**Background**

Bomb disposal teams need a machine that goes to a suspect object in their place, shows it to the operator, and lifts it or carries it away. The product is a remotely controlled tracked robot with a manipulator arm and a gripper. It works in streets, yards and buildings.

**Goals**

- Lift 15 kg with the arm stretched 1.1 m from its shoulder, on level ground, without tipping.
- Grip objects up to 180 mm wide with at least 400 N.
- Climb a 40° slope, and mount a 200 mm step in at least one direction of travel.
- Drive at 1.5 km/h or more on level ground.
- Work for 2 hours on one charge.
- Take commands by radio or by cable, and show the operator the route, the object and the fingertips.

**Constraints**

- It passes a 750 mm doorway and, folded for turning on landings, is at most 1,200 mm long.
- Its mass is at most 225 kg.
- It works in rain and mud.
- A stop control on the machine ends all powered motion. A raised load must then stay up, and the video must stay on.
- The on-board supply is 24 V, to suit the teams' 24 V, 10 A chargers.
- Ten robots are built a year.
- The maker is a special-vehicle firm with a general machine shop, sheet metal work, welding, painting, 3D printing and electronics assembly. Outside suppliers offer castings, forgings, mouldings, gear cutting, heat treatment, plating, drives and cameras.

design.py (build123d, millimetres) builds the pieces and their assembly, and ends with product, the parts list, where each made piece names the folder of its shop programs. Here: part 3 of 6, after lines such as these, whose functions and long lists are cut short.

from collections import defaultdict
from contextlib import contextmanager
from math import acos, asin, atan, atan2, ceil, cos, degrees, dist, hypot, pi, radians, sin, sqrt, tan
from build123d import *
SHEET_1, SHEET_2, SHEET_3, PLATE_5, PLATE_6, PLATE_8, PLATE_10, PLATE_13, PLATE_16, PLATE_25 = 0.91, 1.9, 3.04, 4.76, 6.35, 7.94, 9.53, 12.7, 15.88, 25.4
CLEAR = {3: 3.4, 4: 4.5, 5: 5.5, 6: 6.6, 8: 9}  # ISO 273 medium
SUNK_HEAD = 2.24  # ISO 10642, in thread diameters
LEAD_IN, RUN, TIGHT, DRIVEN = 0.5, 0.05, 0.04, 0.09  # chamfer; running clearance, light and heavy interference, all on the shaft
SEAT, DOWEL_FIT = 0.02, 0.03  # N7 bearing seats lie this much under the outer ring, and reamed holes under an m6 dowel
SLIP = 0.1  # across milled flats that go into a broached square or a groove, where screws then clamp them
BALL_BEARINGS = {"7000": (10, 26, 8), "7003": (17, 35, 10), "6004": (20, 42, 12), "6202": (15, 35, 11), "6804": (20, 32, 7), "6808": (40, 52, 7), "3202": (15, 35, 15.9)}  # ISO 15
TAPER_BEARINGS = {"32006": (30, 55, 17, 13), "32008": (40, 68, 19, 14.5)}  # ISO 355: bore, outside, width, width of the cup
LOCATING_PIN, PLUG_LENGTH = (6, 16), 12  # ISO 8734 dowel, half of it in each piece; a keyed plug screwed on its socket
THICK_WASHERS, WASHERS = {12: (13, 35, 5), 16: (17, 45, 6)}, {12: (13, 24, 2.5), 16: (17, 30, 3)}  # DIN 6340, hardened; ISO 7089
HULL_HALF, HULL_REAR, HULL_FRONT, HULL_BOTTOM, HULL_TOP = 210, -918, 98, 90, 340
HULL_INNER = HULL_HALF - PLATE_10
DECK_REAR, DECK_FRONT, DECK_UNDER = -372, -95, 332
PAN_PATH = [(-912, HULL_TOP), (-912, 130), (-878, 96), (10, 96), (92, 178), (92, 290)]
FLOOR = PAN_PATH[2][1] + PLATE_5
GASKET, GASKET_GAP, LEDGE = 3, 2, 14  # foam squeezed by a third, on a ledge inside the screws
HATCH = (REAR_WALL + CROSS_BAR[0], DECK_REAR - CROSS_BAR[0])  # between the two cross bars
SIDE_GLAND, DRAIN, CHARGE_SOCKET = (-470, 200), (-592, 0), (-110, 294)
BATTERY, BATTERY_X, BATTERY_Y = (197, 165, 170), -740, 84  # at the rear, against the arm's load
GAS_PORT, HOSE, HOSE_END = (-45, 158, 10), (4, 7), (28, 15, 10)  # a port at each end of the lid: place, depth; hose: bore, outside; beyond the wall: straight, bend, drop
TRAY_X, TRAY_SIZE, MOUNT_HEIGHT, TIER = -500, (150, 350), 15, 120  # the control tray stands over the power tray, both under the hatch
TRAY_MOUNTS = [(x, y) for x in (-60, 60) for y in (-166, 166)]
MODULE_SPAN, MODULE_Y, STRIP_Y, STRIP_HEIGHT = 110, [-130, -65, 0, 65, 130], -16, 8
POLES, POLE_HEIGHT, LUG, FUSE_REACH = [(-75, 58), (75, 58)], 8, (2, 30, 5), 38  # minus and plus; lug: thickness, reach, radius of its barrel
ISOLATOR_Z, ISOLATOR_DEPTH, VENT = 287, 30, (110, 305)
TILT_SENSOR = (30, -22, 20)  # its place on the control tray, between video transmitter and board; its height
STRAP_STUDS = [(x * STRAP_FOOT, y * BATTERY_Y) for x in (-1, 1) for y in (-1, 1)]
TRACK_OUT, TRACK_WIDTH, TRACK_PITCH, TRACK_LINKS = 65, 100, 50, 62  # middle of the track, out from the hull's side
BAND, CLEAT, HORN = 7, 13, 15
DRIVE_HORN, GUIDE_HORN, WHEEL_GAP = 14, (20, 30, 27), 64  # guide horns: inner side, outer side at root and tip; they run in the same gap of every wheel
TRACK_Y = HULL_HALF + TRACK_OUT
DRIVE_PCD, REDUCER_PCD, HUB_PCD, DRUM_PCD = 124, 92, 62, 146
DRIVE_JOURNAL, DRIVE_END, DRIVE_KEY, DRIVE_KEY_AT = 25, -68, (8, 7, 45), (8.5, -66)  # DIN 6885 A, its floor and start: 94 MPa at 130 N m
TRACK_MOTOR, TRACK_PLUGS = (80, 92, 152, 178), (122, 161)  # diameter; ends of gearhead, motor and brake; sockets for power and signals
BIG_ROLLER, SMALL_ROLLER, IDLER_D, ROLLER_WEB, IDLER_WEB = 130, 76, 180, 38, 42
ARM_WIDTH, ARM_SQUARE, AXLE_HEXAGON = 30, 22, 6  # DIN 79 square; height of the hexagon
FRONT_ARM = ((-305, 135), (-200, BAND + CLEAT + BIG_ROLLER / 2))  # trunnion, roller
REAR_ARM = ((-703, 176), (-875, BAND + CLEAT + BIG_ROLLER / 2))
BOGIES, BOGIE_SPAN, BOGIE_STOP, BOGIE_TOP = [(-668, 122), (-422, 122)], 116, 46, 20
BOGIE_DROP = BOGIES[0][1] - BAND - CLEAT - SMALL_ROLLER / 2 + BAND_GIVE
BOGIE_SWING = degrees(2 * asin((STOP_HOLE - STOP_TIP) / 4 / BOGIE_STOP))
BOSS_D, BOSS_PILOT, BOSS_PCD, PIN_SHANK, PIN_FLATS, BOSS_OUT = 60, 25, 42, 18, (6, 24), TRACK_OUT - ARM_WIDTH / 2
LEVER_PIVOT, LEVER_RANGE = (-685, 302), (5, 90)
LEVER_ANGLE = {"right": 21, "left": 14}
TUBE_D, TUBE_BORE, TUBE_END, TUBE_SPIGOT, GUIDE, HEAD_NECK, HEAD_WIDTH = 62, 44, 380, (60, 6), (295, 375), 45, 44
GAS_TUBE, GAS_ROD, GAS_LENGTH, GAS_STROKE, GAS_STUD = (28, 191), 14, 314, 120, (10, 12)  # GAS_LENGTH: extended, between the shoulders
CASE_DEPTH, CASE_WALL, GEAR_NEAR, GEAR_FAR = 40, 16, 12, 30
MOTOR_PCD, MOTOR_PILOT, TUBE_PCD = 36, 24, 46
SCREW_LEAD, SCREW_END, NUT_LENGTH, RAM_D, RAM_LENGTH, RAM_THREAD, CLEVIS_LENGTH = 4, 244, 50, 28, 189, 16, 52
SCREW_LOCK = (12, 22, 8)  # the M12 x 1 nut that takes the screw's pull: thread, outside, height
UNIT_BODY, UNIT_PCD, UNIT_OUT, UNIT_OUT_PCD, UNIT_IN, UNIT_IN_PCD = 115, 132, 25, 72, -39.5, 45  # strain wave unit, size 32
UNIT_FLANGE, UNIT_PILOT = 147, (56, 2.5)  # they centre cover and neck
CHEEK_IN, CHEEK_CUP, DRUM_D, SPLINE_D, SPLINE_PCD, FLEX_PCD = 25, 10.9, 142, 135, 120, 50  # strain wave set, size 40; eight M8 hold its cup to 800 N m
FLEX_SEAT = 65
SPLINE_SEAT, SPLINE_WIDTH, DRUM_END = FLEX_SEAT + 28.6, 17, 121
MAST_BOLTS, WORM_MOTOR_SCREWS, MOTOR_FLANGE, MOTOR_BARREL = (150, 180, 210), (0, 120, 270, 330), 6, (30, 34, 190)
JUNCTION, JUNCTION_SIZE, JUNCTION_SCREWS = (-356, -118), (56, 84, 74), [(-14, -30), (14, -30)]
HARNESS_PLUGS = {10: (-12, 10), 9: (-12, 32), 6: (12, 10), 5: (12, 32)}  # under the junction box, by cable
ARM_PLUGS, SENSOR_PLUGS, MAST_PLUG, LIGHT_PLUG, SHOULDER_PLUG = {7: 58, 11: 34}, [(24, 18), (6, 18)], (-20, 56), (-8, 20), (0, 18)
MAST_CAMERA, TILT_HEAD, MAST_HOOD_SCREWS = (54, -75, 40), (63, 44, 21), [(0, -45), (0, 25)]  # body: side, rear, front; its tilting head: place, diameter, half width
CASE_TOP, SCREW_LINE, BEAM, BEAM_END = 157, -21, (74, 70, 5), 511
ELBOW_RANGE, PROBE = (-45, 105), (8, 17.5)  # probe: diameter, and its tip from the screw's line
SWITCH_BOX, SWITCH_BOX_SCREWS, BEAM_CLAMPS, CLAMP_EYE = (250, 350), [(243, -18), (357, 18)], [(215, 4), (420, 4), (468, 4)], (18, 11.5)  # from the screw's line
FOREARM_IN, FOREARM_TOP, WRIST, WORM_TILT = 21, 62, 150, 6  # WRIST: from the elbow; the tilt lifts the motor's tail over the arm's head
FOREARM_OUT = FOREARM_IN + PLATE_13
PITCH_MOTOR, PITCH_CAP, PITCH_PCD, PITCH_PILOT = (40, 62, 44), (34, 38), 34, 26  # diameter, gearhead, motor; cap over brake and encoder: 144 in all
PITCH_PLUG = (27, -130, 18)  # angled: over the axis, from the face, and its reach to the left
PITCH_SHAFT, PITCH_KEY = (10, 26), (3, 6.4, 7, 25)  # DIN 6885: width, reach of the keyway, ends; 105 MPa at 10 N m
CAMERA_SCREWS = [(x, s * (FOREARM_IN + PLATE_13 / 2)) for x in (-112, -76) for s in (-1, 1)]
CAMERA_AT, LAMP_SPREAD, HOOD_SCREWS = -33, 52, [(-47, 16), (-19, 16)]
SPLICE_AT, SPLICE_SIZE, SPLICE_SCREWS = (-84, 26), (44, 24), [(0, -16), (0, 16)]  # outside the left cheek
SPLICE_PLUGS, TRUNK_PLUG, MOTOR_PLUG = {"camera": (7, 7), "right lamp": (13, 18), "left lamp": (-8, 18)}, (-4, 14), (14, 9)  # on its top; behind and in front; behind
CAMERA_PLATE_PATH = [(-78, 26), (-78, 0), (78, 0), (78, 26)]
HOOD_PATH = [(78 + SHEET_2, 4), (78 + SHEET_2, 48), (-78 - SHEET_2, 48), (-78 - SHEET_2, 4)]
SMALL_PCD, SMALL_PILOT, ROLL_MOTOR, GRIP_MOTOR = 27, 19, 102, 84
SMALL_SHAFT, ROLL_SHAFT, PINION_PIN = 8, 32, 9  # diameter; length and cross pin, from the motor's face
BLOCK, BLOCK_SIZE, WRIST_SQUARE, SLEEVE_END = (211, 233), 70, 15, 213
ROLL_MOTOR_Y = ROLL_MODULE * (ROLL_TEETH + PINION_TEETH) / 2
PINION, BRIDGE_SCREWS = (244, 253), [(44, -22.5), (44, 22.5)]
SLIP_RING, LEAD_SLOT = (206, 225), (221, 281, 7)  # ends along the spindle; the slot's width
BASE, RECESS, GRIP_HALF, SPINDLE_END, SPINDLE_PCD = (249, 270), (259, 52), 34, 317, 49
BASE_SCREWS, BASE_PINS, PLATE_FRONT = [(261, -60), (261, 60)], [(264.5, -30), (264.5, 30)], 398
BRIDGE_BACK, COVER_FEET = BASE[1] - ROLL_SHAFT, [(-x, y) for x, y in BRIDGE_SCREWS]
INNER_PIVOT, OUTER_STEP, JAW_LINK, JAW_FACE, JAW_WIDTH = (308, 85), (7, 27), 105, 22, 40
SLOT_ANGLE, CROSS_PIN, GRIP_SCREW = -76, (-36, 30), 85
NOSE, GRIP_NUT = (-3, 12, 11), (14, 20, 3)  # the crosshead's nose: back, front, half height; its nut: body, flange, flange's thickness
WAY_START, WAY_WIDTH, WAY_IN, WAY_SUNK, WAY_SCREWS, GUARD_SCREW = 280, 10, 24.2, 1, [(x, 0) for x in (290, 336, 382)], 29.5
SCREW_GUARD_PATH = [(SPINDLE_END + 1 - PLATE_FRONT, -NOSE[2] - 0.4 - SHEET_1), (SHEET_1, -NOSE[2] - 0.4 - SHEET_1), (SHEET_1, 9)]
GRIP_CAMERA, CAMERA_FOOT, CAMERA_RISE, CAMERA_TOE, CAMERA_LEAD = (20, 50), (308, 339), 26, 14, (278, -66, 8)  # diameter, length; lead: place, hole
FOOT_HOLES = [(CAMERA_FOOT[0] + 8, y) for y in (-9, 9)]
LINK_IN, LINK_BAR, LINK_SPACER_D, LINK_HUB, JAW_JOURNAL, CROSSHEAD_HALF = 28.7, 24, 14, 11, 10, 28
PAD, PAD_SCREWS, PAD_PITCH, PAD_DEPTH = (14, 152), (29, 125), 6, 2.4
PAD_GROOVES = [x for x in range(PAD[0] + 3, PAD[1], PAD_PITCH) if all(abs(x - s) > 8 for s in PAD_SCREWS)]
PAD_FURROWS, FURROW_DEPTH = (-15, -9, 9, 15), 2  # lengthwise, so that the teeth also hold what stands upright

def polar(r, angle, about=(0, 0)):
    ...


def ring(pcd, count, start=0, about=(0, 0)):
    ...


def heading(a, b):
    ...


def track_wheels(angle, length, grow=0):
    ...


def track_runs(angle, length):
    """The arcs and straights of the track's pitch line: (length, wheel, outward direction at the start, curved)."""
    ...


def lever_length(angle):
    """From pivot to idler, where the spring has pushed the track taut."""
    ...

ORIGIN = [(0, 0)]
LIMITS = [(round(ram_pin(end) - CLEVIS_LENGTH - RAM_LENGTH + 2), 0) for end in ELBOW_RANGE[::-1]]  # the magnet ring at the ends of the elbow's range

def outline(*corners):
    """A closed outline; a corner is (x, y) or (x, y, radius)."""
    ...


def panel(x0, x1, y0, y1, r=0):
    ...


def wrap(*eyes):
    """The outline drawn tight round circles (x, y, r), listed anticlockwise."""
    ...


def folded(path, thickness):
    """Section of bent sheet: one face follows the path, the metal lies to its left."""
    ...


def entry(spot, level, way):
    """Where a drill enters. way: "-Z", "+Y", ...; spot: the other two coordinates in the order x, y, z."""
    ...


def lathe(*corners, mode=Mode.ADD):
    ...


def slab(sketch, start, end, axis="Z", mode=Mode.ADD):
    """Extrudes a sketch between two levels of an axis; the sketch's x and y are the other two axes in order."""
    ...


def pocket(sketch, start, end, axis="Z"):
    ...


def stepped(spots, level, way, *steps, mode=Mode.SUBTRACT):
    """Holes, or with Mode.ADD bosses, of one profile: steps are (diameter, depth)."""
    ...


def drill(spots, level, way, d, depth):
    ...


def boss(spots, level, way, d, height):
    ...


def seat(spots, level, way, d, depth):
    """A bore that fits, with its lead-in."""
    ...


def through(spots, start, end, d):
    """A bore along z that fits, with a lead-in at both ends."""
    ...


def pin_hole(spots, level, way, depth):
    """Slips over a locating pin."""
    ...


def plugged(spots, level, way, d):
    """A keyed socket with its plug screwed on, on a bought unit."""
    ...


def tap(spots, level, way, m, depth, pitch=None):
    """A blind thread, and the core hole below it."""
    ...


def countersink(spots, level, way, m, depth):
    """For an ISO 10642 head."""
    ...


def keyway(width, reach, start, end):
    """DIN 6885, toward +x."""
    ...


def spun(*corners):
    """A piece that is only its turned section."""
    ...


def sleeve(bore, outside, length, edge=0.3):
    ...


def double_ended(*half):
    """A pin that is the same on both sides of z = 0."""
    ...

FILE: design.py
def make_camera_plate():
    """x across the forearm, y along it."""
    with BuildPart() as plate:
        slab(folded(CAMERA_PLATE_PATH, SHEET_3), CAMERA_AT - 26, CAMERA_AT + 26, "Y")
        slab(outline((-FOREARM_OUT, -120, 4), (FOREARM_OUT, -120, 4), (FOREARM_OUT, CAMERA_AT), (-FOREARM_OUT, CAMERA_AT)), 0, SHEET_3)
        drill([(z, x) for x, z in CAMERA_SCREWS], SHEET_3, "-Z", CLEAR[4], SHEET_3)
        countersink([(x, CAMERA_AT + y) for x in (-LAMP_SPREAD, 0, LAMP_SPREAD) for y in (-10, 10)], 0, "+Z", 3, SHEET_3)
        drill(HOOD_SCREWS, 80, "-X", 3, 160)
    return plate.part


def make_camera_hood():
    with BuildPart() as hood:
        slab(folded(HOOD_PATH, SHEET_2), CAMERA_AT - 30, CAMERA_AT + 30, "Y")
        drill(HOOD_SCREWS, 82, "-X", 3.8, 164)
    return hood.part


# ================================================================ gripper
def make_gripper_base():
    (rear, front), (floor, high), low = BASE, RECESS, -GRIP_HALF - 1
    with BuildPart() as base:
        slab(outline((rear, -58), (front, -82, 1), (front, 82, 1), (rear, 58), (rear, high), (floor, high), (floor, low), (rear, low)), -GRIP_HALF, GRIP_HALF)
        seat(ORIGIN, floor, "+X", 40, front - rear)
        for spots, d in (([(ROLL_MOTOR_Y, 0)], SMALL_PILOT), (ring(SPINDLE_PCD, 6, 30), CLEAR[4]), (BRIDGE_SCREWS, CLEAR[5])):
            drill(spots, front, "-X", d, front - floor)
        countersink(ring(SMALL_PCD, 2, 90, (ROLL_MOTOR_Y, 0)), floor, "+X", 3, front - floor)
        tap(COVER_FEET, rear, "+X", 5, 12)
        for level, way in ((GRIP_HALF, "-Z"), (-GRIP_HALF, "+Z")):
            tap(BASE_SCREWS, level, way, 5, 13)
            seat(BASE_PINS, level, way, LOCATING_PIN[0] - DOWEL_FIT, LOCATING_PIN[1] - PLATE_5)
    return base.part


PIVOTS = [(INNER_PIVOT[0] + k * OUTER_STEP[0], s * (INNER_PIVOT[1] + k * OUTER_STEP[1])) for s in (1, -1) for k in (0, 1)]


def gripper_plate():
    """z from its inner face."""
    half, groove = [(BASE[0], 58, 4), (302, 127, 12), (332, 122, 14), (PLATE_FRONT, 46, 28)], (WAY_WIDTH + SLIP) / 2
    slab(outline(*((x, -y, r) for x, y, r in half), *half[::-1]), 0, PLATE_5)
    pocket(wrap((WAY_START, 0, groove), (PLATE_FRONT + 1, 0, groove)), 0, WAY_SUNK)
    through(PIVOTS, 0, PLATE_5, 8)
    drill(BASE_SCREWS, PLATE_5, "-Z", CLEAR[5], PLATE_5)
    pin_hole(BASE_PINS, 0, "+Z", PLATE_5)
    countersink(WAY_SCREWS, PLATE_5, "-Z", 4, PLATE_5)


def make_gripper_plate():
    with BuildPart() as plate:
        gripper_plate()
    return plate.part


def make_left_gripper_plate():
    with BuildPart() as plate:
        gripper_plate()
        drill(FOOT_HOLES, PLATE_5, "-Z", 4, PLATE_5)
        drill([CAMERA_LEAD[:2]], PLATE_5, "-Z", CAMERA_LEAD[2], PLATE_5)
    return plate.part


def make_crosshead_way():
    with BuildPart() as way:
        slab(panel(WAY_START, PLATE_FRONT, -WAY_WIDTH / 2, WAY_WIDTH / 2), WAY_IN, GRIP_HALF + WAY_SUNK)
        drill(WAY_SCREWS, WAY_IN, "+Z", 4, GRIP_HALF)
        tap([(0, GUARD_SCREW)], PLATE_FRONT, "-X", 3, 7.5)
    return way.part


def make_screw_guard():
    """One of two, over and under the grip screw; their short legs lap in front of it. x from the ways' ends, y across the gripper."""
    tab, reach = SCREW_GUARD_PATH[-1][1], GUARD_SCREW + 4
    with BuildPart() as guard:
        slab(folded(SCREW_GUARD_PATH, SHEET_1), -19.5, 19.5, "Y")
        slab(panel(-reach, reach, -tab, tab, 4), 0, SHEET_1, "X")
        drill([(s * GUARD_SCREW, 0) for s in (-1, 1)], 0, "+X", CLEAR[3], SHEET_1)
    return guard.part


CAMERA_BRACKET_PATH = [*((x, 0) for x in CAMERA_FOOT), polar(CAMERA_RISE + 12, 90 - CAMERA_TOE, (CAMERA_FOOT[1], 0))]
CAMERA_SEAT = Pos(CAMERA_FOOT[1], 0, 0) * Rot(0, CAMERA_TOE, 0) * entry((0, CAMERA_RISE), 0, "-X")


def make_camera_bracket():
    with BuildPart() as bracket:
        slab(folded(CAMERA_BRACKET_PATH, SHEET_2), -15, 15, "Y")
        drill(FOOT_HOLES, 0, "+Z", CLEAR[4], SHEET_2)
        with Locations(CAMERA_SEAT):
            drill(ORIGIN, 0, "-Z", 12.2, SHEET_2)
    return bracket.part


def make_gripper_pin():
    """Grooved for a DIN 6799 clip."""
    grip, d = 2 * (GRIP_HALF + PLATE_5), 8 - RUN
    return spun((0, -4), (15, -4, 1), (15, 0, 0.3), (d, 0), (d, grip + 0.1), (6, grip + 0.1), (6, grip + 0.9), (d, grip + 0.9), (d, grip + 3, LEAD_IN), (0, grip + 3))


def make_inner_link():
    """A bell crank: the crosshead's pin works in the slot."""
    with BuildPart() as link:
        slab(wrap((0, 0, 11), (JAW_LINK, 0, 10)), 0, PLATE_5)
        slab(wrap((0, 0, 11), (*polar(68, SLOT_ANGLE), 9.5)), 0, PLATE_5)
        slab(outline((0, 0), polar(45, SLOT_ANGLE), (45, 0)), 0, PLATE_5)
        pocket(wrap((*polar(54, SLOT_ANGLE), 4.1), (*polar(68, SLOT_ANGLE), 4.1)), 0, PLATE_5)
        through(ORIGIN, 0, PLATE_5, LINK_HUB)
        through([(JAW_LINK, 0)], 0, PLATE_5, 8 - DOWEL_FIT)
    return link.part


def make_outer_link():
    half = LINK_IN + PLATE_5
    with BuildPart() as link:
        slab(wrap((0, 0, 10), (JAW_LINK, 0, 9)), -LINK_BAR / 2, LINK_BAR / 2)
        boss(ORIGIN, half, "-Z", 18, 2 * half)
        seat(ORIGIN, half, "-Z", 8, 2 * half)
        through([(JAW_LINK, 0)], -LINK_BAR / 2, LINK_BAR / 2, 8 - DOWEL_FIT)
    return link.part


def make_jaw():
    face, half, fork, hub = PLATE_8 - JAW_FACE, JAW_WIDTH / 2, LINK_BAR / 2 + 0.2, LINK_IN - 0.2
    with BuildPart() as jaw:
        slab(outline((-12, -9, 9), (PAD[0] - 5, -9, 10), (PAD[0], face), (PAD[1] + 6, face), (PAD[1] + 6, 6), (20, 44, 8), (-3, 37, 10)), -half, half)
        slab(outline((-20, -half), (PAD[1] + 6, -half, 18), (PAD[1] + 6, half, 18), (-20, half)), face, 50, "Y", Mode.INTERSECT)
        boss(ORIGIN, hub, "-Z", 18, 2 * hub)
        through(ORIGIN, -hub, hub, JAW_JOURNAL)
        through([OUTER_STEP], -half, half, 8.03)
        pocket(outline((-20, -fork), (24, -fork, 7), (24, fork, 7), (-20, fork)), 10, 50, "Y")
        pocket(panel(42, 108, -14, 14, 8), face, 10, "Y")
        tap([(x, 0) for x in PAD_SCREWS], face, "+Y", 5, 14)
    return jaw.part


def make_jaw_pad():
    """z from its back to the serrated face."""
    with BuildPart() as pad:
        half = JAW_WIDTH / 2
        slab(outline((PAD[0], -half, 3), (PAD[1], -half, 14), (PAD[1], half, 14), (PAD[0], half, 3)), 0, PLATE_8)
        for x in PAD_GROOVES:
            pocket(outline((x - PAD_DEPTH, PLATE_8), (x, PLATE_8 - PAD_DEPTH), (x + PAD_DEPTH, PLATE_8)), -JAW_WIDTH, JAW_WIDTH, "Y")
        for y in PAD_FURROWS:
            pocket(outline((y - FURROW_DEPTH, PLATE_8), (y, PLATE_8 - FURROW_DEPTH), (y + FURROW_DEPTH, PLATE_8)), *PAD, "X")
        countersink([(x, 0) for x in PAD_SCREWS], PLATE_8, "-Z", 5, PLATE_8)
    return pad.part


def make_crosshead():
    (x, y), half, (back, front, high), groove = CROSS_PIN, CROSSHEAD_HALF, NOSE, (WAY_WIDTH + RUN) / 2
    side = [(front, high, 2), (x + 22, high, 7), (x + 14, y + 8, 6), (x - 8, y + 8, 7)]
    with BuildPart() as head:
        slab(outline(*side, *((a, -b, r) for a, b, r in side[::-1])), -half, half)
        pocket(panel(2 * x, back, -2 * y, 2 * y), 8 - half, half - 8)
        for s in (-1, 1):
            pocket(panel(2 * x, front, -groove, groove), s * (WAY_IN - 0.3), s * half)
        through([(x, -y), (x, y)], -half, half, 8 - DOWEL_FIT)
        seat(ORIGIN, front, "-X", GRIP_NUT[0] - DOWEL_FIT, front - back)
    return head.part


def make_cross_pin():
    """z from the crosshead's face, on which its collar stops."""
    end = LINK_IN + PLATE_5 - CROSSHEAD_HALF
    return spun((0, -6), (8, -6, LEAD_IN), (8, 0), (11, 0), (11, 0.6), (8, 0.6), (8, end, LEAD_IN), (0, end))


def make_jaw_pin():
    """The jaw turns on it, and the inner links are pressed on against its shoulders."""
    return double_ended((JAW_JOURNAL - RUN, LINK_IN, 0.3), (8, LINK_IN), (8, LINK_IN + PLATE_5, LEAD_IN), (0, LINK_IN + PLATE_5))


def make_roller_spacer():
    return sleeve(15.2, 21, ARM_WIDTH - 2 * BALL_BEARINGS["6202"][2])


def make_idler_spacer():
    return sleeve(20.2, 26, HEAD_WIDTH - 2 * BALL_BEARINGS["6004"][2])


def make_wrist_spacer():
    return sleeve(20.1, 23.5, BLOCK_SIZE / 2 - FOREARM_IN - BALL_BEARINGS["6804"][2])


def make_link_spacer():
    """The hub of two inner links, which are pressed on against its shoulders."""
    return double_ended((LINK_SPACER_D, LINK_IN, 0.3), (LINK_HUB + TIGHT, LINK_IN), (LINK_HUB + TIGHT, LINK_IN + PLATE_5, 0.3), (8, LINK_IN + PLATE_5, LEAD_IN))


# ================================================================ standard parts
def hexagon(across):
    return outline(*ring(across / cos(pi / 6), 6))


def screw(standard, m, length):
    """Origin: the face that bears on the work; the shank points to -z."""
    key = {3: 2.5, 4: 3, 5: 4, 6: 5, 8: 6, 10: 8}[m] if standard == "ISO4762" else {3: 2, 4: 2.5, 5: 3, 6: 4, 8: 5}[m] if standard != "ISO4026" else m / 2
    head = {"ISO4762": {3: 5.5, 4: 7, 5: 8.5, 6: 10, 8: 13, 10: 16}.get(m), "ISO7380": {3: 5.7, 4: 7.6, 5: 9.5, 6: 10.5}.get(m), "ISO10642": SUNK_HEAD * m}.get(standard)
    top = {"ISO4762": m, "ISO7380": 0.55 * m}.get(standard, 0)
    shape = {"ISO4762": lambda: [(m, 0), (head, 0), (head, top, m / 10)], "ISO7380": lambda: [(m, 0), (head, 0), (head, 0.15 * top), (0.8 * head, 0.65 * top), (key * 1.3, top)],
             "ISO10642": lambda: [(m, -0.62 * m), (head, 0)], "ISO4026": lambda: [(m, 0)]}[standard]()
    with BuildPart() as piece:
        lathe((0, -length), (m, -length, 0.12 * m), *shape, (0, top))
        pocket(hexagon(key), top - 0.4 * m, top)
    return piece.part


def nut(m, across, height, collar=0):
    with BuildPart() as piece:
        slab(hexagon(across), 0, height)
        if collar:
            lathe((0, height), (0.94 * across, height), (0.94 * across, height + collar, collar / 3), (0, height + collar))
        drill(ORIGIN, 0, "+Z", m, height + collar)
    return piece.part


def washer(bore, outside, thickness):
    return spun((bore, 0), (outside, 0), (outside, thickness), (bore, thickness))


def slotted_nut(m, outside, height):
    with BuildPart() as piece:
        lathe((m, 0), (outside, 0, 1.5), (outside, height, 0.5), (m, height))
        with PolarLocations(outside / 2, 4):
            Box(5, 6, 4 * height, mode=Mode.SUBTRACT)
    return piece.part


def dowel(d, length):
    return spun((0, 0), (d, 0, d / 10), (d, length, d / 10), (0, length))


def spring_pin(length):
    """ISO 8752, 3 mm, as it sits in its hole: it runs down -z, and its slot faces -y."""
    d, wall, taper, slot = 3, 0.6, 0.6, 0.36
    with BuildPart() as pin:
        with Locations((0, 0, -length / 2)):
            Cylinder(d / 2, length)
            chamfer(pin.edges().filter_by(GeomType.CIRCLE), taper, 0.5 * wall)
            Cylinder(d / 2 - wall, length, mode=Mode.SUBTRACT)
        with Locations((0, -d / 2, -length / 2)):
            Box(slot, d, length, mode=Mode.SUBTRACT)
    return pin.part


def clinch_stud(m, length):
    """Its head lies flush in the sheet's far face, on z = 0."""
    return spun((0, 0), (m, 0), (m, length, 0.6), (0, length))


def o_ring(bore, cord):
    with BuildPart() as seal:
        Torus((bore + cord) / 2, cord / 2)
    return seal.part


def circlip(groove, outside, thickness, gap):
    with BuildPart() as clip:
        lathe((groove, 0), (outside, 0), (outside, thickness), (groove, thickness))
        pocket(panel(0, outside, -gap / 2, gap / 2), 0, thickness)
    return clip.part


def grommet(hole, wall):
    return spun((hole - 3.5, -1, LEAD_IN), (hole + 3, -1, 0.3), (hole + 3, 0), (hole, 0), (hole, wall), (hole + 3, wall), (hole + 3, wall + 1, 0.3), (hole - 3.5, wall + 1, LEAD_IN))


def blanking_plug(hole):
    return spun((0, -6), (hole, -6, 0.8), (hole, 0), (hole + 3, 0), (hole + 3, 0.8, 0.4), (0, 0.8))


def parallel_key(width, height, length):
    """Stands on x = 0 and runs along z from 0."""
    with BuildPart() as key:
        slab(wrap((0, width / 2, width / 2), (0, length - width / 2, width / 2)), 0, height, "X")
    return key.part


def ball_ring(name, outer):
    bore, outside, width = BALL_BEARINGS[name]
    race = bore + 0.32 * (outside - bore)
    return sleeve(race + 0.1, outside, width, 0.2) if outer else sleeve(bore, race, width, 0.2)


def taper_ring(name, outer):
    """z from the back of the cup; the rollers are drawn with the cone."""
    bore, outside, width, cup = TAPER_BEARINGS[name]
    small, large = outside - 11, outside - 4
    if outer:
        return spun((small, 0), (outside, 0, 0.5), (outside, cup), (large, cup))
    return spun((bore, 0), (bore + 6, 0), (bore + 6, 1), (small + (large - small) / cup - 0.1, 1), (large - 0.1, cup), (large - 6, cup + 1), (bore + 12, cup + 1), (bore + 12, width), (bore, width, 0.5))


def flanged_bush(bore, outside, length, flange, thickness):
    return spun((bore, -length), (outside, -length, 0.4), (outside, 0), (flange, 0), (flange, thickness), (bore, thickness, 0.4))


def lip_seal(shaft, outside, width):
    return spun((outside - 3, 0), (outside, 0, 0.4), (outside, width), (shaft + 2, width), (shaft, width / 2), (shaft + 1, 1), (shaft + 4, 1), (shaft + 4, width - 1.5), (outside - 3, width - 1.5))

def make_gland():
    with BuildPart() as gland:
        slab(hexagon(15), 0, 3.5)
        lathe((0, -8), (12, -8), (12, 5.5), (16.7, 5.5), (16.7, 21, 2.5), (0, 21))
        drill(ORIGIN, 21, "-Z", 7, 29)
    return gland.part


def make_grease_nipple():
    """DIN 71412 C; its head points to +x."""
    with BuildPart() as nipple:
        slab(hexagon(9).rotate(Axis.Z, 30), 0, 12.5)
        lathe((0, -5.5), (6, -5.5, 0.6), (6, 0), (0, 0))
        stepped([(0, 8)], 4.5, "+X", (6, 0), (4.9, 1.4), (4.9, 2.8), (6.5, 3.8), (6.5, 4.9), (3.2, 7.5), mode=Mode.ADD)
    return nipple.part


def make_drain_plug():
    """DIN 908; z from its sealing face."""
    with BuildPart() as plug:
        lathe((0, -8), (12, -8, 1), (12, 0), (17, 0), (17, 4, LEAD_IN), (0, 4))
        pocket(hexagon(6), -2, 4)
    return plug.part


# ================================================================ bought units
def track_stations(side):
    """Place and outward direction of every cleat, on the pitch line."""
    angle, stations, run_on = LEVER_ANGLE[side], [], 0
    for length, eye, out, curved in track_runs(angle, lever_length(angle)):
        while run_on < length and len(stations) < TRACK_LINKS:
            turn = out + degrees(run_on / eye[2]) * curved
            stations.append((polar(0 if curved else run_on, out + 90, polar(eye[2], turn, eye)), turn))
            run_on += TRACK_PITCH
        run_on -= length
    return stations


def track_horn(*flanks):
    """x outward from the pitch line, z across the track; flanks: where each of its sides lies at root and tip."""
    root, tip, ((near, near_tip), (far, far_tip)) = -BAND / 2 - 2, -BAND / 2 - HORN, flanks
    with BuildPart() as horn:
        slab(outline((0, -11), (0, 11), (root, 11), (tip, 4), (tip, -4), (root, -11)), -TRACK_WIDTH, TRACK_WIDTH)
        slab(outline((0, near), (0, far), (root, far), (tip, far_tip), (tip, near_tip), (root, near)), -11, 11, "Y", Mode.INTERSECT)
    return horn.part.solid()


def track(side):
    """Lies in the robot's x and z: two bands on steel-cored cleats, each cleat with a drive horn between two guide horns, which taper to lead it into the wheels."""
    angle, half = LEVER_ANGLE[side], TRACK_WIDTH / 2
    length, stations = lever_length(angle), [Location((*at, 0), turn) for at, turn in track_stations(side)]
    (inner, root, tip), middle = GUIDE_HORN, DRIVE_HORN / 2
    horns = track_horn((-middle, -middle), (middle, middle)), *(track_horn((s * inner, s * inner), (s * root, s * tip)) for s in (-1, 1))
    cleat = outline((0, -11), (BAND / 2, -11), (BAND / 2 + CLEAT, -6), (BAND / 2 + CLEAT, 6), (BAND / 2, 11), (0, 11))
    band = wrap(*track_wheels(angle, length, BAND)) - wrap(*track_wheels(angle, length))
    with BuildPart() as belt:
        for s in (-1, 1):
            slab(band, s * 4, s * (half - 2))
        add([Solid.extrude(cleat.moved(Pos(0, 0, -half)), (0, 0, TRACK_WIDTH)).moved(at) for at in stations])
        add([horn.moved(at) for horn in horns for at in stations])
    return belt.part


def make_right_track():
    return track("right")


def make_left_track():
    return track("left")


def make_track_reducer():
    """z from the drive housing's inner face."""
    d, end = TRACK_MOTOR[:2]
    with BuildPart() as case:
        lathe((0, -end), (d, -end), (d, -8), (104, -8), (104, 0), (60, 0), (60, 2), (44.4, 2), (44.4, -51), (0, -51))
        drill(ring(REDUCER_PCD, 6, 30), 0, "-Z", CLEAR[6], 8)
    return case.part


def make_track_reducer_output():
    with BuildPart() as hub:
        lathe((DRIVE_JOURNAL, -50), (44, -50), (44, 0), (DRIVE_JOURNAL, 0, LEAD_IN))
        keyway(DRIVE_KEY[0], DRIVE_KEY_AT[0] + DRIVE_KEY[1] + 0.3, -50, 0)
    return hub.part


def make_track_motor():
    d, start, end, _ = TRACK_MOTOR
    with BuildPart() as motor:
        lathe((0, -end), (d, -end, 2), (d, -start), (0, -start))
        plugged([(0, -TRACK_PLUGS[0])], -d / 2, "-X", 18)
    return motor.part


def make_track_brake():
    start, end = TRACK_MOTOR[2:]
    with BuildPart() as brake:
        lathe((0, -end), (40, -end, 1), (40, 8 - end), (62, 8 - end, 1), (62, -start), (0, -start))
        plugged([(0, -TRACK_PLUGS[1])], -31, "-X", 12)
    return brake.part


def make_gas_spring_tube():
    """z from the shoulder of its closed end."""
    (d, length), (m, stud), bore = GAS_TUBE, GAS_STUD, GAS_ROD + 0.2
    return spun((0, stud), (m, stud, 1), (m, 0), (d, 0, 3), (d, -length, 2), (bore, -length), (bore, -6), (0, -6))


def make_gas_spring_rod():
    """z from its shoulder."""
    (m, stud), length = GAS_STUD, GAS_LENGTH - GAS_STROKE - 8
    return spun((0, -stud), (m, -stud, 1), (m, 0), (GAS_ROD, 0, 0.3), (GAS_ROD, length), (0, length))


def gear_motor(d, gear, motor, tail):
    """Face on z = 0; gearhead, motor, then brake and encoder under their cap."""
    end = gear + motor + tail
    with BuildPart() as case:
        lathe((0, -end), (0.45 * d, -end), (0.8 * d, tail / 2 - end), (0.8 * d, -gear - motor), (d, -gear - motor, 1), (d, -gear - 1), (d - 1, -gear - 1), (d - 1, -gear), (d, -gear), (d, 0, LEAD_IN), (MOTOR_PILOT, 0),
              (MOTOR_PILOT, 2.5, 0.3), (15.1, 2.5), (15.1, -20), (0, -20))
        drill(ring(MOTOR_PCD, 4, 45), 0, "-Z", 4, 10)
        plugged(ORIGIN, -end, "-Z", 15)
    return case.part


def gear_key():
    """In the 12 mm journal that takes a gear."""
    slab(wrap((0, GEAR_NEAR + 3, 2), (0, GEAR_FAR - 4, 2)), 4, 7.5, "X")


def motor_shaft():
    with BuildPart() as shaft:
        lathe((0, -19.9), (15, -19.9), (15, GEAR_NEAR), (12, GEAR_NEAR), (12, GEAR_FAR - 0.5, LEAD_IN), (0, GEAR_FAR - 0.5))
        gear_key()
        drill(ORIGIN, GEAR_FAR - 0.5, "-Z", 5, 14)
    return shaft.part


def make_lead_screw():
    """z toward its gear, from the gear case's top face."""
    proud, end = BALL_BEARINGS["3202"][2] - GEAR_NEAR, GEAR_FAR + SCREW_LOCK[2] + 1
    with BuildPart() as spindle:
        lathe((0, -SCREW_END), (16, -SCREW_END, 2), (16, -7), (21, -7), (21, -proud), (15, -proud), (15, GEAR_NEAR - 0.2), (12, GEAR_NEAR - 0.2), (12, end, LEAD_IN), (0, end))
        gear_key()
    return spindle.part


def make_lead_nut():
    return spun((16, -NUT_LENGTH), (31.5, -NUT_LENGTH, 1), (31.5, 0, 1), (24, 0), (24, -RAM_THREAD - 1), (16, -RAM_THREAD - 1))


def make_pitch_motor():
    """Face on z = 0; gearhead, motor, then brake and encoder under their cap."""
    (d, gear, motor), (cap, tail), (over, along, reach) = PITCH_MOTOR, PITCH_CAP, PITCH_PLUG
    end = gear + motor + tail
    with BuildPart() as case:
        lathe((0, -end), (cap, -end, 3), (cap, -gear - motor), (d, -gear - motor, 1), (d, -gear - 1), (d - 1, -gear - 1), (d - 1, -gear), (d, -gear), (d, 0, LEAD_IN), (PITCH_PILOT, 0), (PITCH_PILOT, 2, 0.3), (12.1, 2), (12.1, -14), (0, -14))
        drill(ring(PITCH_PCD, 4, 45), 0, "-Z", 4, 8)
        boss([(0, along)], cap / 2 - 2, "+X", 9, over + 2 - cap / 2)
        boss([(over, along)], 6, "-Y", 12, reach + 6)
    return case.part


def make_pitch_motor_shaft():
    (d, length), (width, reach, start, end) = PITCH_SHAFT, PITCH_KEY
    with BuildPart() as shaft:
        lathe((0, -13.9), (12, -13.9), (12, 3), (d, 3), (d, length, 0.3), (0, length))
        slab(wrap((0, start + width / 2, width / 2), (0, end - width / 2, width / 2)), reach - 0.2 - width, reach - 0.2, "X")
    return shaft.part


def small_motor(length):
    with BuildPart() as case:
        lathe((0, -length), (32, -length, 1), (32, -41), (31, -41), (31, -40), (32, -40), (32, 0, 0.3), (SMALL_PILOT, 0), (SMALL_PILOT, 2, 0.3), (10.1, 2), (10.1, -14), (0, -14))
        drill(ring(SMALL_PCD, 4), 0, "-Z", 3, 7)
    return case.part


def make_roll_motor_shaft():
    d = SMALL_SHAFT
    with BuildPart() as shaft:
        lathe((0, -13.9), (10, -13.9), (10, 2), (d, 2), (d, ROLL_SHAFT, 0.3), (0, ROLL_SHAFT))
        drill([(0, PINION_PIN)], d, "-X", 3, 2 * d)
    return shaft.part


def make_grip_screw():
    return spun((0, -13.9), (10, -13.9), (10, GRIP_SCREW, 1), (0, GRIP_SCREW))


def make_grip_nut():
    (back, front, _), (d, flange, thick) = NOSE, GRIP_NUT
    return spun((10, back), (d, back, 0.4), (d, front), (flange, front), (flange, front + thick), (10, front + thick))


def make_slip_ring():
    """A capsule whose flange sits in the spindle's tail."""
    (rear, front), tail = SLIP_RING, SLEEVE_END + 1
    return spun((0, rear), (8, rear, LEAD_IN), (8, rear + 3), (16, rear + 3, LEAD_IN), (16, tail), (33.35, tail), (33.35, tail + 3, 0.3), (16, tail + 3), (16, front, LEAD_IN), (0, front))


def make_gripper_camera():
    """Looks toward +z; its lead leaves the stud."""
    d, length = GRIP_CAMERA
    return spun((0, -9), (12, -9, 0.6), (12, 0), (d, 0, LEAD_IN), (d, length, LEAD_IN), (d - 6, length), (d - 6, length - 2), (0, length - 2))


def make_turret_reducer():
    with BuildPart() as case:
        lathe((45, -32.5), (UNIT_BODY, -32.5, 0.8), (UNIT_BODY, 0), (UNIT_FLANGE, 0), (UNIT_FLANGE, 11), (UNIT_BODY, 11), (UNIT_BODY, UNIT_OUT - 1, 0.8), (97.9, UNIT_OUT - 1), (97.9, 2), (45, 2))
        drill(ring(UNIT_PCD, 12, 15), 11, "-Z", CLEAR[5], 11)
    return case.part


def make_turret_reducer_output():
    with BuildPart() as disc:
        lathe((45, 2.3), (97, 2.3, LEAD_IN), (97, UNIT_OUT, LEAD_IN), (UNIT_PILOT[0], UNIT_OUT), (UNIT_PILOT[0], UNIT_OUT + UNIT_PILOT[1], LEAD_IN), (45, UNIT_OUT + UNIT_PILOT[1]))
        drill(ring(UNIT_OUT_PCD, 12, 15), UNIT_OUT, "-Z", 5, 7.5)
    return disc.part


def make_turret_reducer_input():
    with BuildPart() as shaft:
        lathe((36, UNIT_IN), (54, UNIT_IN), (54, -32.9), (44, -32.9), (44, UNIT_OUT + 1, LEAD_IN), (36, UNIT_OUT + 1))
        drill(ring(UNIT_IN_PCD, 6), UNIT_IN, "+Z", 4, 5.5)
    return shaft.part


def make_circular_spline():
    with BuildPart() as spline:
        lathe((101.8, 0), (SPLINE_D, 0, 1), (SPLINE_D, SPLINE_WIDTH, 1), (101.8, SPLINE_WIDTH))
        drill(ring(SPLINE_PCD, 12, 15), 0, "+Z", CLEAR[6], SPLINE_WIDTH)
    return spline.part


def make_flexspline():
    low = FLEX_SEAT - SPLINE_SEAT
    with BuildPart() as cup:
        lathe((32, low), (64, low), (64, low + 0.6), (91, low + 0.6), (99.7, low + 5), (99.7, -1), (100.9, 0), (100.9, SPLINE_WIDTH), (97.2, SPLINE_WIDTH), (97.2, low + 5.5), (90, low + 1.8), (64, low + 1.8), (64, low + 8.5), (32, low + 8.5))
        drill(ring(FLEX_PCD, 8), low, "+Z", CLEAR[8], 8.5)
    return cup.part


def make_wave_generator():
    with BuildPart() as plug:
        lathe((14, 0), (96.5, 0), (96.5, 16.7), (89, 16.7), (89, 9), (78, 9), (78, 16.7), (31.4, 16.7), (31.4, 24.4), (14, 24.4))
        keyway(5, 9.3, 0, 24.4)
    return plug.part


def make_shoulder_motor():
    """Worm gearbox on a round flange; the motor stands upright ahead of the axis."""
    ahead, out, top = MOTOR_BARREL
    with BuildPart() as case:
        lathe((0, 20), (18.1, 20), (18.1, -2), (103.9, -2), (103.9, 0), (DRUM_D, 0), (DRUM_D, MOTOR_FLANGE, 1), (60, MOTOR_FLANGE), (60, 42, 3), (30, 42), (30, 45, 1), (0, 45))
        stepped([(ahead, out)], -26, "+Y", (26, 0), (34, 4), (34, 66), (54, 72), (54, 160), (48, 160), (48, top - 4), (42, top), mode=Mode.ADD)
        plugged([(ahead, out)], top - 26, "+Y", 15)
        drill([polar(SPLINE_PCD / 2, a) for a in MAST_BOLTS + WORM_MOTOR_SCREWS], MOTOR_FLANGE, "-Z", CLEAR[6], MOTOR_FLANGE)
    return case.part


def make_shoulder_motor_shaft():
    end = SPLINE_SEAT - DRUM_END + 0.5
    with BuildPart() as shaft:
        lathe((0, end), (14, end, LEAD_IN), (14, -3), (18, -3), (18, 19.9), (0, 19.9))
        slab(wrap((0, -21, 2.5), (0, -8, 2.5)), 5, 9, "X")
        drill(ORIGIN, end, "+Z", 5, 14)
    return shaft.part


def make_battery():
    long, wide, high = BATTERY
    with BuildPart() as battery:
        slab(panel(-long / 2, long / 2, -wide / 2, wide / 2, 6), 0, high)
        boss(POLES, high, "+Z", 16, POLE_HEIGHT)
        drill(POLES, high + POLE_HEIGHT, "-Z", 6, 10)
        for level, way in ((long / 2, "-X"), (-long / 2, "+X")):
            drill([GAS_PORT[:2]], level, way, HOSE[1], GAS_PORT[2])
    return battery.part


def make_vent_hose():
    """Leads a battery's gas out of the hull; it runs along -x through the rear wall, and ends turned down."""
    (bore, outside), (straight, bend, drop_) = HOSE, HOSE_END
    start = BATTERY_X - BATTERY[0] / 2 + GAS_PORT[2] - PAN_PATH[0][0]
    with BuildPart() as hose:
        with BuildLine():
            FilletPolyline((start, 0, 0), (-straight - bend, 0, 0), (-straight - bend, 0, -bend - drop_), radius=bend)
        with BuildSketch(Plane.YZ.offset(start)):
            Circle(outside / 2)
            Circle(bore / 2, mode=Mode.SUBTRACT)
        sweep()
    return hose.part


def make_cable_lug():
    """Its barrel points to +x."""
    thickness, reach, rise = LUG
    with BuildPart() as lug:
        slab(wrap((0, 0, 7), (14, 0, 4)), 0, thickness)
        boss([(0, rise)], 12, "+X", 2 * rise, reach - 12)
        drill(ORIGIN, 0, "+Z", CLEAR[6], thickness)
    return lug.part


def make_terminal_fuse():
    with BuildPart() as fuse:
        slab(wrap((0, 0, 8), (16, 0, 8)), 0, LUG[0])
        slab(panel(14, FUSE_REACH, -11, 11, 2), -4, 20)
        drill(ORIGIN, 0, "+Z", CLEAR[6], LUG[0])
    return fuse.part


def make_isolator():
    """z = 0 is the inside of the wall."""
    with BuildPart() as switch:
        slab(panel(-36, 36, -24, 24, 6), -ISOLATOR_DEPTH, 0)
        lathe((0, 0), (20, 0), (20, 10), (0, 10))
        slab(panel(-4, 4, -9, 9, 2), 10, 24)
    return switch.part


def module(height, fins):
    """A boxed unit on two feet, with a terminal strip on top."""
    with BuildPart() as box:
        slab(panel(-MODULE_SPAN / 2 - 6, MODULE_SPAN / 2 + 6, -27, 27, 3), 0, 3)
        slab(panel(-46, 46, -27, 27, 3), 3, height)
        slab(panel(-42, 42, STRIP_Y - 6, STRIP_Y + 6), height, height + STRIP_HEIGHT)
        for k in range(fins):
            slab(panel(-44, 44, 8 * k, 8 * k + 2.5), height, height + 10)
        drill([(-MODULE_SPAN / 2, 0), (MODULE_SPAN / 2, 0)], 3, "-Z", CLEAR[4], 3)
    return box.part


def make_tilt_sensor():
    """Stands on two feet; its lead leaves the top."""
    with BuildPart() as sensor:
        slab(panel(-28, 28, -12, 12, 3), 0, 3)
        slab(panel(-17, 17, -12, 12, 3), 3, TILT_SENSOR[2])
        drill([(-22, 0), (22, 0)], 3, "-Z", CLEAR[4], 3)
    return sensor.part


def make_rubber_mount():
    return spun((0, 6), (5, 6), (5, 0), (15, 0), (14, MOUNT_HEIGHT / 2), (15, MOUNT_HEIGHT), (5, MOUNT_HEIGHT), (5, MOUNT_HEIGHT - 6), (0, MOUNT_HEIGHT - 6))


def standoff(m, across, length, stud):
    with BuildPart() as spacer:
        slab(hexagon(across), 0, length)
        boss(ORIGIN, 0, "-Z", m, stud)
        drill(ORIGIN, length, "-Z", m, stud + 1)
    return spacer.part


def make_toggle_switch():
    """z = 0 is the back of the panel."""
    with BuildPart() as switch:
        slab(panel(-14.5, 14.5, -9.5, 9.5), -20, 0)
        lathe((0, 0), (12, 0), (12, 12), (4, 12), (6, 29, 1.5), (0, 29))
    return switch.part


def make_stop_button():
    """z = 0 is the front of the panel."""
    return spun((0, -28), (16, -28), (16, 0), (20, 0), (20, 5), (14, 5), (14, 12), (30, 13), (30, 24, 4), (0, 25))


def make_tether_socket():
    return spun((0, -8), (20, -8), (20, -2.5), (24, -2.5), (24, 0), (20, 0), (20, 13), (17, 13), (17, 3), (0, 3))


def aerial(d, height):
    return spun((0, -10), (12, -10), (12, 0), (max(d, 20), 0), (max(d, 20), 14), (d, 30), (d, height, d / 4), (0, height))


def make_mast_camera():
    """Stands on z = 0; its head tilts between two cheeks, and looks toward +y."""
    (side, rear, front), (at, _, half) = MAST_CAMERA, TILT_HEAD
    with BuildPart() as camera:
        slab(panel(-side / 2, side / 2, 0, side, 4), rear, front, "Y")
        for s in (-1, 1):
            slab(wrap((front - 5, side - 6, 2), (front - 5, 6, 2), (at, side / 2, 18)), s * half, s * side / 2, "X")
        drill([(at, side / 2)], side / 2, "-X", 12, side)
        drill([(0, -25), (0, 25)], 0, "+Z", 4, 8)
        drill(MAST_HOOD_SCREWS, side, "-Z", 4, 8)
    return camera.part


def make_mast_camera_head():
    side, (at, d, half) = MAST_CAMERA[0], TILT_HEAD
    with BuildPart() as head:
        boss([(at, side / 2)], half - 0.3, "-X", d, 2 * half - 0.6)
        boss([(at, side / 2)], side / 2, "-X", 11.9, side)
        drill([(0, side / 2)], at + d / 2, "-Y", 28, 6)
    return head.part


def make_arm_camera():
    """Stands on z = 0 and looks toward +y."""
    side, half = 40, 25
    with BuildPart() as camera:
        slab(panel(-side / 2, side / 2, 0, side, 4), -half, half - 8, "Y")
        boss([(0, side / 2)], half - 8, "+Y", side - 8, 8)
        drill([(0, side / 2)], half, "-Y", side - 16, 3)
        drill([(0, -10), (0, 10)], 0, "+Z", 3, 8)
    return camera.part


def lamp(d, length, feet, m):
    """Stands on its foot and shines toward +y."""
    with BuildPart() as light:
        slab(panel(-d / 5, d / 5, min(feet) - 6, max(feet) + 6, 2), 0, 9)
        stepped([(0, d / 2 + 4)], -length / 2, "+Y", (0.6 * d, 0), (d - 4, 0.2 * length), (d - 4, length - 8), (d, length - 8), (d, length), mode=Mode.ADD)
        drill([(0, d / 2 + 4)], length / 2, "-Y", d - 8, 2)
        drill([(0, y) for y in feet], 0, "+Z", m, 8)
    return light.part


def make_junction_box():
    """The harness plugs in from below; the two cables up the arm have angled plugs."""
    x, y, high = JUNCTION_SIZE[0] / 2, JUNCTION_SIZE[1] / 2, JUNCTION_SIZE[2]
    with BuildPart() as box:
        slab(panel(-x, x, -y, y, 4), 0, high)
        plugged(list(HARNESS_PLUGS.values()), 0, "-Z", 18)
        plugged([MAST_PLUG], -x, "-X", 16)
        plugged(SENSOR_PLUGS, -x, "-X", 12)
        plugged([SHOULDER_PLUG], -y, "-Y", 16)
        plugged([LIGHT_PLUG], high, "+Z", 12)
        boss([(0, z) for z in ARM_PLUGS.values()], y, "+Y", 15, 10)
        boss([(y + 10, z) for z in ARM_PLUGS.values()], -10, "+X", 18, x + 10)
        drill(JUNCTION_SCREWS, 0, "+Z", 4, 8)
    return box.part


def make_splice_box():
    half, high = SPLICE_SIZE[0] / 2, SPLICE_SIZE[1]
    with BuildPart() as box:
        slab(panel(-half, half, -half, half, 3), 0, high)
        plugged([TRUNK_PLUG], half, "+X", 18)
        plugged([MOTOR_PLUG], half, "+X", 10)
        plugged([TRUNK_PLUG], -half, "-X", 12)
        plugged(list(SPLICE_PLUGS.values()), half, "+Y", 9)
        drill(SPLICE_SCREWS, 0, "+Z", CLEAR[4], high)
    return box.part


def make_limit_switch_box():
    """On the beam's left side. Its two Hall probes reach into the tube's wall, 2 mm from the ram's magnet ring at the ends of the elbow's range."""
    side, (start, end) = -BEAM[1] / 2, SWITCH_BOX
    with BuildPart() as box:
        slab(panel(LIMITS[0][0] - 8, LIMITS[1][0] + 8, -34, 34, 4), side - 6, side)
        boss(LIMITS, side, "+Z", PROBE[0], -side - PROBE[1])
        slab(panel(start, end, -34, 34, 4), side - 30, side - 6)
        stepped([(-18, side - 22)], end, "+X", (10, 0), (10, 22), (20, 22), (20, 40), mode=Mode.ADD)
        drill(SWITCH_BOX_SCREWS, side, "-Z", CLEAR[4], 6)
    return box.part


def make_cable_clamp():
    """The eye runs along x, beside the screw; the cables are tied to it."""
    with BuildPart() as clamp:
        slab(panel(-6, 6, -6, CLAMP_EYE[0]), 0, 1.5)
        boss([CLAMP_EYE], -6, "+X", 2 * CLAMP_EYE[1] - 0.4, 12)
        drill([CLAMP_EYE], -6, "+X", 20, 12)
        drill(ORIGIN, 0, "+Z", CLEAR[4], 1.5)
    return clamp.part


# ================================================================ where each copy stands, what it moves with, and the order of assembly
places, bodies, joins, order = defaultdict(list), defaultdict(list), [], []
joints, loops, couples, drives, stops, strokes = [], [], [], [], [], {}
benches, on_track, followers, cables = [order], {}, [], []
UP, ACROSS, FLIP = Vector(0, 0, 1), Vector(0, -1, 0), Rot(180, 0, 0)
SIDES = {"right": -1, "left": 1}
SCREW_NAMES = {"ISO4762": "Cap screw", "ISO10642": "Countersunk screw", "ISO7380": "Button screw", "ISO4026": "Set screw"}
screws_used = {}


def flat(at, angle=0, y=0):
    """x and y lie in the robot's x and z, turned by angle; z points to the right side."""
    return Plane((at[0], y, at[1]), x_dir=(cos(radians(angle)), 0, sin(radians(angle))), z_dir=ACROSS).location


def outboard(s, at, angle=0, out=0):
    """z points away from the hull's side s."""
    return flat(at, angle, s * (HULL_HALF + out)) * (FLIP if s > 0 else Location())


def along_x(frame, x=0, y=0):
    """z runs along the frame's x, and x along its y."""
    return frame * Plane((x, y, 0), x_dir=(0, 1, 0), z_dir=(1, 0, 0)).location


def lift(frame, z):
    return frame * Pos(0, 0, z)


def point(frame, *at):
    return [round(v, 4) for v in (frame * Pos(*at)).position]


def way_of(frame, way="+Z"):
    return (frame * Pos(*[(axis == way[1]) * (1 if way[0] == "+" else -1) for axis in "XYZ"])).position - frame.position


def vector(way):
    return [round(v, 6) for v in way]


def stand(piece, body, *frames):
    names = []
    for frame in frames:
        places[piece].append(frame)
        names.append(f"{piece}-{len(places[piece])}")
    bodies[body] += names
    return names


def step(names, way, travel=60, **more):
    benches[-1].append({"put": names, **({"path": [vector(move) for move in way]} if isinstance(way, list) else {"from": vector(way), "travel": travel}), **more})


def put(piece, body, *frames, way="+Z", travel=60, on=None, how="press"):
    """way: the side that it comes from, as an axis of its own, a direction, or a list of moves."""
    names = stand(piece, body, *frames)
    step(names, way_of(frames[0], way) if isinstance(way, str) else way, travel)
    joins.extend([name, on, how] for name in names if on)
    return names[0]


def fasten(standard, m, length, body, frame, spots, level, way, clear=2):
    """Screws whose heads bear at level, driven along way; clear: how far off their tips start."""
    piece = f"{SCREW_NAMES[standard]} M{m}x{length}"
    screws_used[piece] = (standard, m, length)
    return put(piece, body, *(frame * entry(spot, level, way) for spot in spots), travel=length + clear)


def unit(frame, way, *parts, travel=60):
    """The parts (piece, body) of one bought unit, which go in together."""
    names = [stand(piece, body, frame)[0] for piece, body in parts]
    step(names, way_of(frame, way) if isinstance(way, str) else way, travel)
    return names


def bearing(name, frame, outer_body, inner_body, way, housing=None, shaft=None):
    rings = unit(frame, way, (f"Bearing {name} outer ring", outer_body), (f"Bearing {name} inner ring", inner_body))
    joins.extend([ring_, host, "press"] for ring_, host in zip(rings, (housing, shaft)) if host)
    return rings


def locate(body, host, frame, spots, level, way):
    """Locating pins, pressed along way into the host's face at level."""
    put("Dowel 6x16", body, *(lift(frame * entry(spot, level, way), -LOCATING_PIN[1] / 2) for spot in spots), travel=12, on=host)


@contextmanager
def bench(name, way, travel=200, **more):
    """What is put inside is built aside, then fitted as one."""
    benches.append([])
    yield
    steps = benches.pop()
    benches[-1].append({"group": name, "steps": steps})
    step([f"@{name}"], way, travel, **more)


def joint(name, on, frame, span=None, kind="hinge", way="+Z", moves=None, **more):
    joints.append({"name": name, "type": kind, "on": on, "moves": moves or name, "at": point(frame, 0, 0, 0), "axis": vector(way_of(frame, way)), **({"range": [round(v, 3) for v in span]} if span else {}), **more})


def loop(a, b, frame, **more):
    loops.append({"between": [a, b], "at": point(frame, 0, 0, 0), "axis": vector(way_of(frame)), **more})


def couple(follows, drive, ratio, follower, driver, **more):
    couples.append({"follows": follows, "drive": drive, "ratio": ratio, "between": [follower, driver], **more})


def drive(name, by, rated, peak, speed, brake=True):
    drives.append({"joint": name, "by": by[:2], "rated": rated, "peak": peak, "speed": speed, "brake": brake})


def build_hull():
    """One TIG weldment, seamed all round; the ledges are welded from below, clear of their gaskets."""
    sides = [put("Hull side", "hull", flat((0, 0), 0, y), way=Vector(0, y, 0).normalized()) for y in (-HULL_INNER, HULL_HALF)]
    pan, bar, tray = (put(piece, "hull", Location(), way=way, travel=300) for piece, way in (("Belly pan", -UP), ("Cross bar", UP), ("Switch panel", UP)))
    rear_bar = put("Cross bar", "hull", Pos(HATCH[0] - DECK_REAR, 0, 0))
    hatch, deck = (put(piece, "hull", Pos(0, 0, level - GASKET_GAP - PLATE_5)) for piece, level in (("Hatch ledge", HULL_TOP), ("Deck ledge", DECK_UNDER)))
    joins.extend([name, side, "weld"] for name in (pan, bar, rear_bar, tray, hatch, deck) for side in sides)
    joins.extend([*pair, "weld"] for pair in ((tray, pan), (rear_bar, pan), (hatch, rear_bar), (hatch, bar), (deck, bar), (deck, tray)))
    for side, y in zip(sides, (PLATE_13 - HULL_INNER, HULL_INNER)):  # each doubler is bolted on through the axle's holes, then welded along its ends and lower edges
        put("Pivot doubler", "hull", flat(LEVER_PIVOT, 0, y), way=Vector(0, -y, 0).normalized(), travel=30, on=side, how="weld")
    for piece, at, spots in (("Stud M5x10", TRAY_X, TRAY_MOUNTS), ("Stud M6x20", BATTERY_X, STRAP_STUDS)):
        put(piece, "hull", *(Pos(at + x, y, FLOOR - PLATE_5) for x, y in spots), way="-Z", travel=25, on=pan)
    put("Drain plug", "hull", entry(DRAIN, FLOOR - PLATE_5, "+Z"), travel=12)


def build_wheel_pair(body, carrier, host, frame, disc, size="6202"):
    """Two discs on one axle, which turns in the carrier's two bearings."""
    axle, half, web, m = ("Roller axle", ARM_WIDTH / 2, ROLLER_WEB, 12) if size == "6202" else ("Idler axle", HEAD_WIDTH / 2, IDLER_WEB, 16)
    inner = half - BALL_BEARINGS[size][2]
    _, near = bearing(size, lift(frame * FLIP, inner), carrier, body, "+Z", host)
    put(axle.replace("axle", "spacer"), body, lift(frame, -inner))
    _, far = bearing(size, lift(frame, inner), carrier, body, "+Z", host)
    outer = put(disc, body, frame)
    joins.append([put(axle, body, frame, travel=130, on=near), far, "press"])
    put(disc, body, frame * FLIP)
    put(f"Thick washer M{m}", body, lift(frame * FLIP, web))
    put(f"Lock nut M{m}", body, lift(frame * FLIP, web + THICK_WASHERS[m][2]))
    joint(body, carrier, frame)
    on_track[body] = outer


def build_pivot_pin(s, at, piece="Washer M16", sizes=WASHERS):
    frame = outboard(s, at)
    put("Pivot pin", "hull", frame)
    put(piece, "hull", lift(frame * FLIP, PLATE_10), travel=28)
    put("Lock nut M16", "hull", lift(frame * FLIP, PLATE_10 + sizes[16][2]), travel=25)


def close_pivot(s, at):
    end = BOSS_OUT + ARM_WIDTH + 0.2
    put("Pivot washer", "hull", outboard(s, at, 0, end))
    fasten("ISO10642", 8, 20, "hull", outboard(s, at), ORIGIN, end + 6, "-Z")


def build_rollers(side, s):
    out = Vector(0, s, 0)
    for name, (root, tip) in (("front", FRONT_ARM), ("rear", REAR_ARM)):
        frame = outboard(s, root, heading(root, tip))
        put("Trunnion", "hull", frame)
        fasten("ISO4762", 8, 25, "hull", frame, ring(BOSS_PCD, 4, 45), -PLATE_10, "+Z", LEDGE + 6)
        with bench(f"{side} {name} arm", out):
            arm = put(f"{name.capitalize()} arm", "hull", lift(frame, TRACK_OUT))
            build_wheel_pair(f"{side} {name} roller", "hull", arm, outboard(s, tip, 0, TRACK_OUT), "Large roller")
        put("Arm cap", "hull", lift(frame, BOSS_OUT + ARM_WIDTH))
        fasten("ISO10642", 8, 25, "hull", frame, ORIGIN, BOSS_OUT + ARM_WIDTH + 11, "-Z")
    for k, at in enumerate(BOGIES):
        body, frame = f"{side} bogie {k + 1}", flat(at, 0, s * TRACK_Y)
        build_pivot_pin(s, at)
        stop_at = outboard(s, (at[0] + BOGIE_STOP, at[1]))
        stop = put("Stop pin", "hull", stop_at)
        for piece, level in (("Washer M12", PLATE_10), ("Lock nut M12", PLATE_10 + WASHERS[12][2])):
            put(piece, "hull", lift(stop_at * FLIP, level), way=[-35 * out, Vector(-50, 0, 0)])
        with bench(body, out):
            bogie = put("Bogie", body, frame)
            for turn in (Location(), FLIP):
                put("Bush 20x24x12", body, lift(frame * turn, ARM_WIDTH / 2 - 12), on=bogie)
            put("Grease nipple", body, Location((at[0], s * TRACK_Y, at[1] + BOGIE_TOP), 90 * s), travel=10)
            for n, x in enumerate((-BOGIE_SPAN / 2, BOGIE_SPAN / 2)):
                build_wheel_pair(f"{side} roller {2 * k + n + 1}", body, bogie, outboard(s, (at[0] + x, at[1] - BOGIE_DROP), 0, TRACK_OUT), "Small roller")
        close_pivot(s, at)
        joint(body, "hull", frame, (-BOGIE_SWING, BOGIE_SWING), holds_by="load")
        stops.extend({"joint": body, "at": round(end * BOGIE_SWING, 3), "between": [bogie, stop]} for end in (-1, 1))
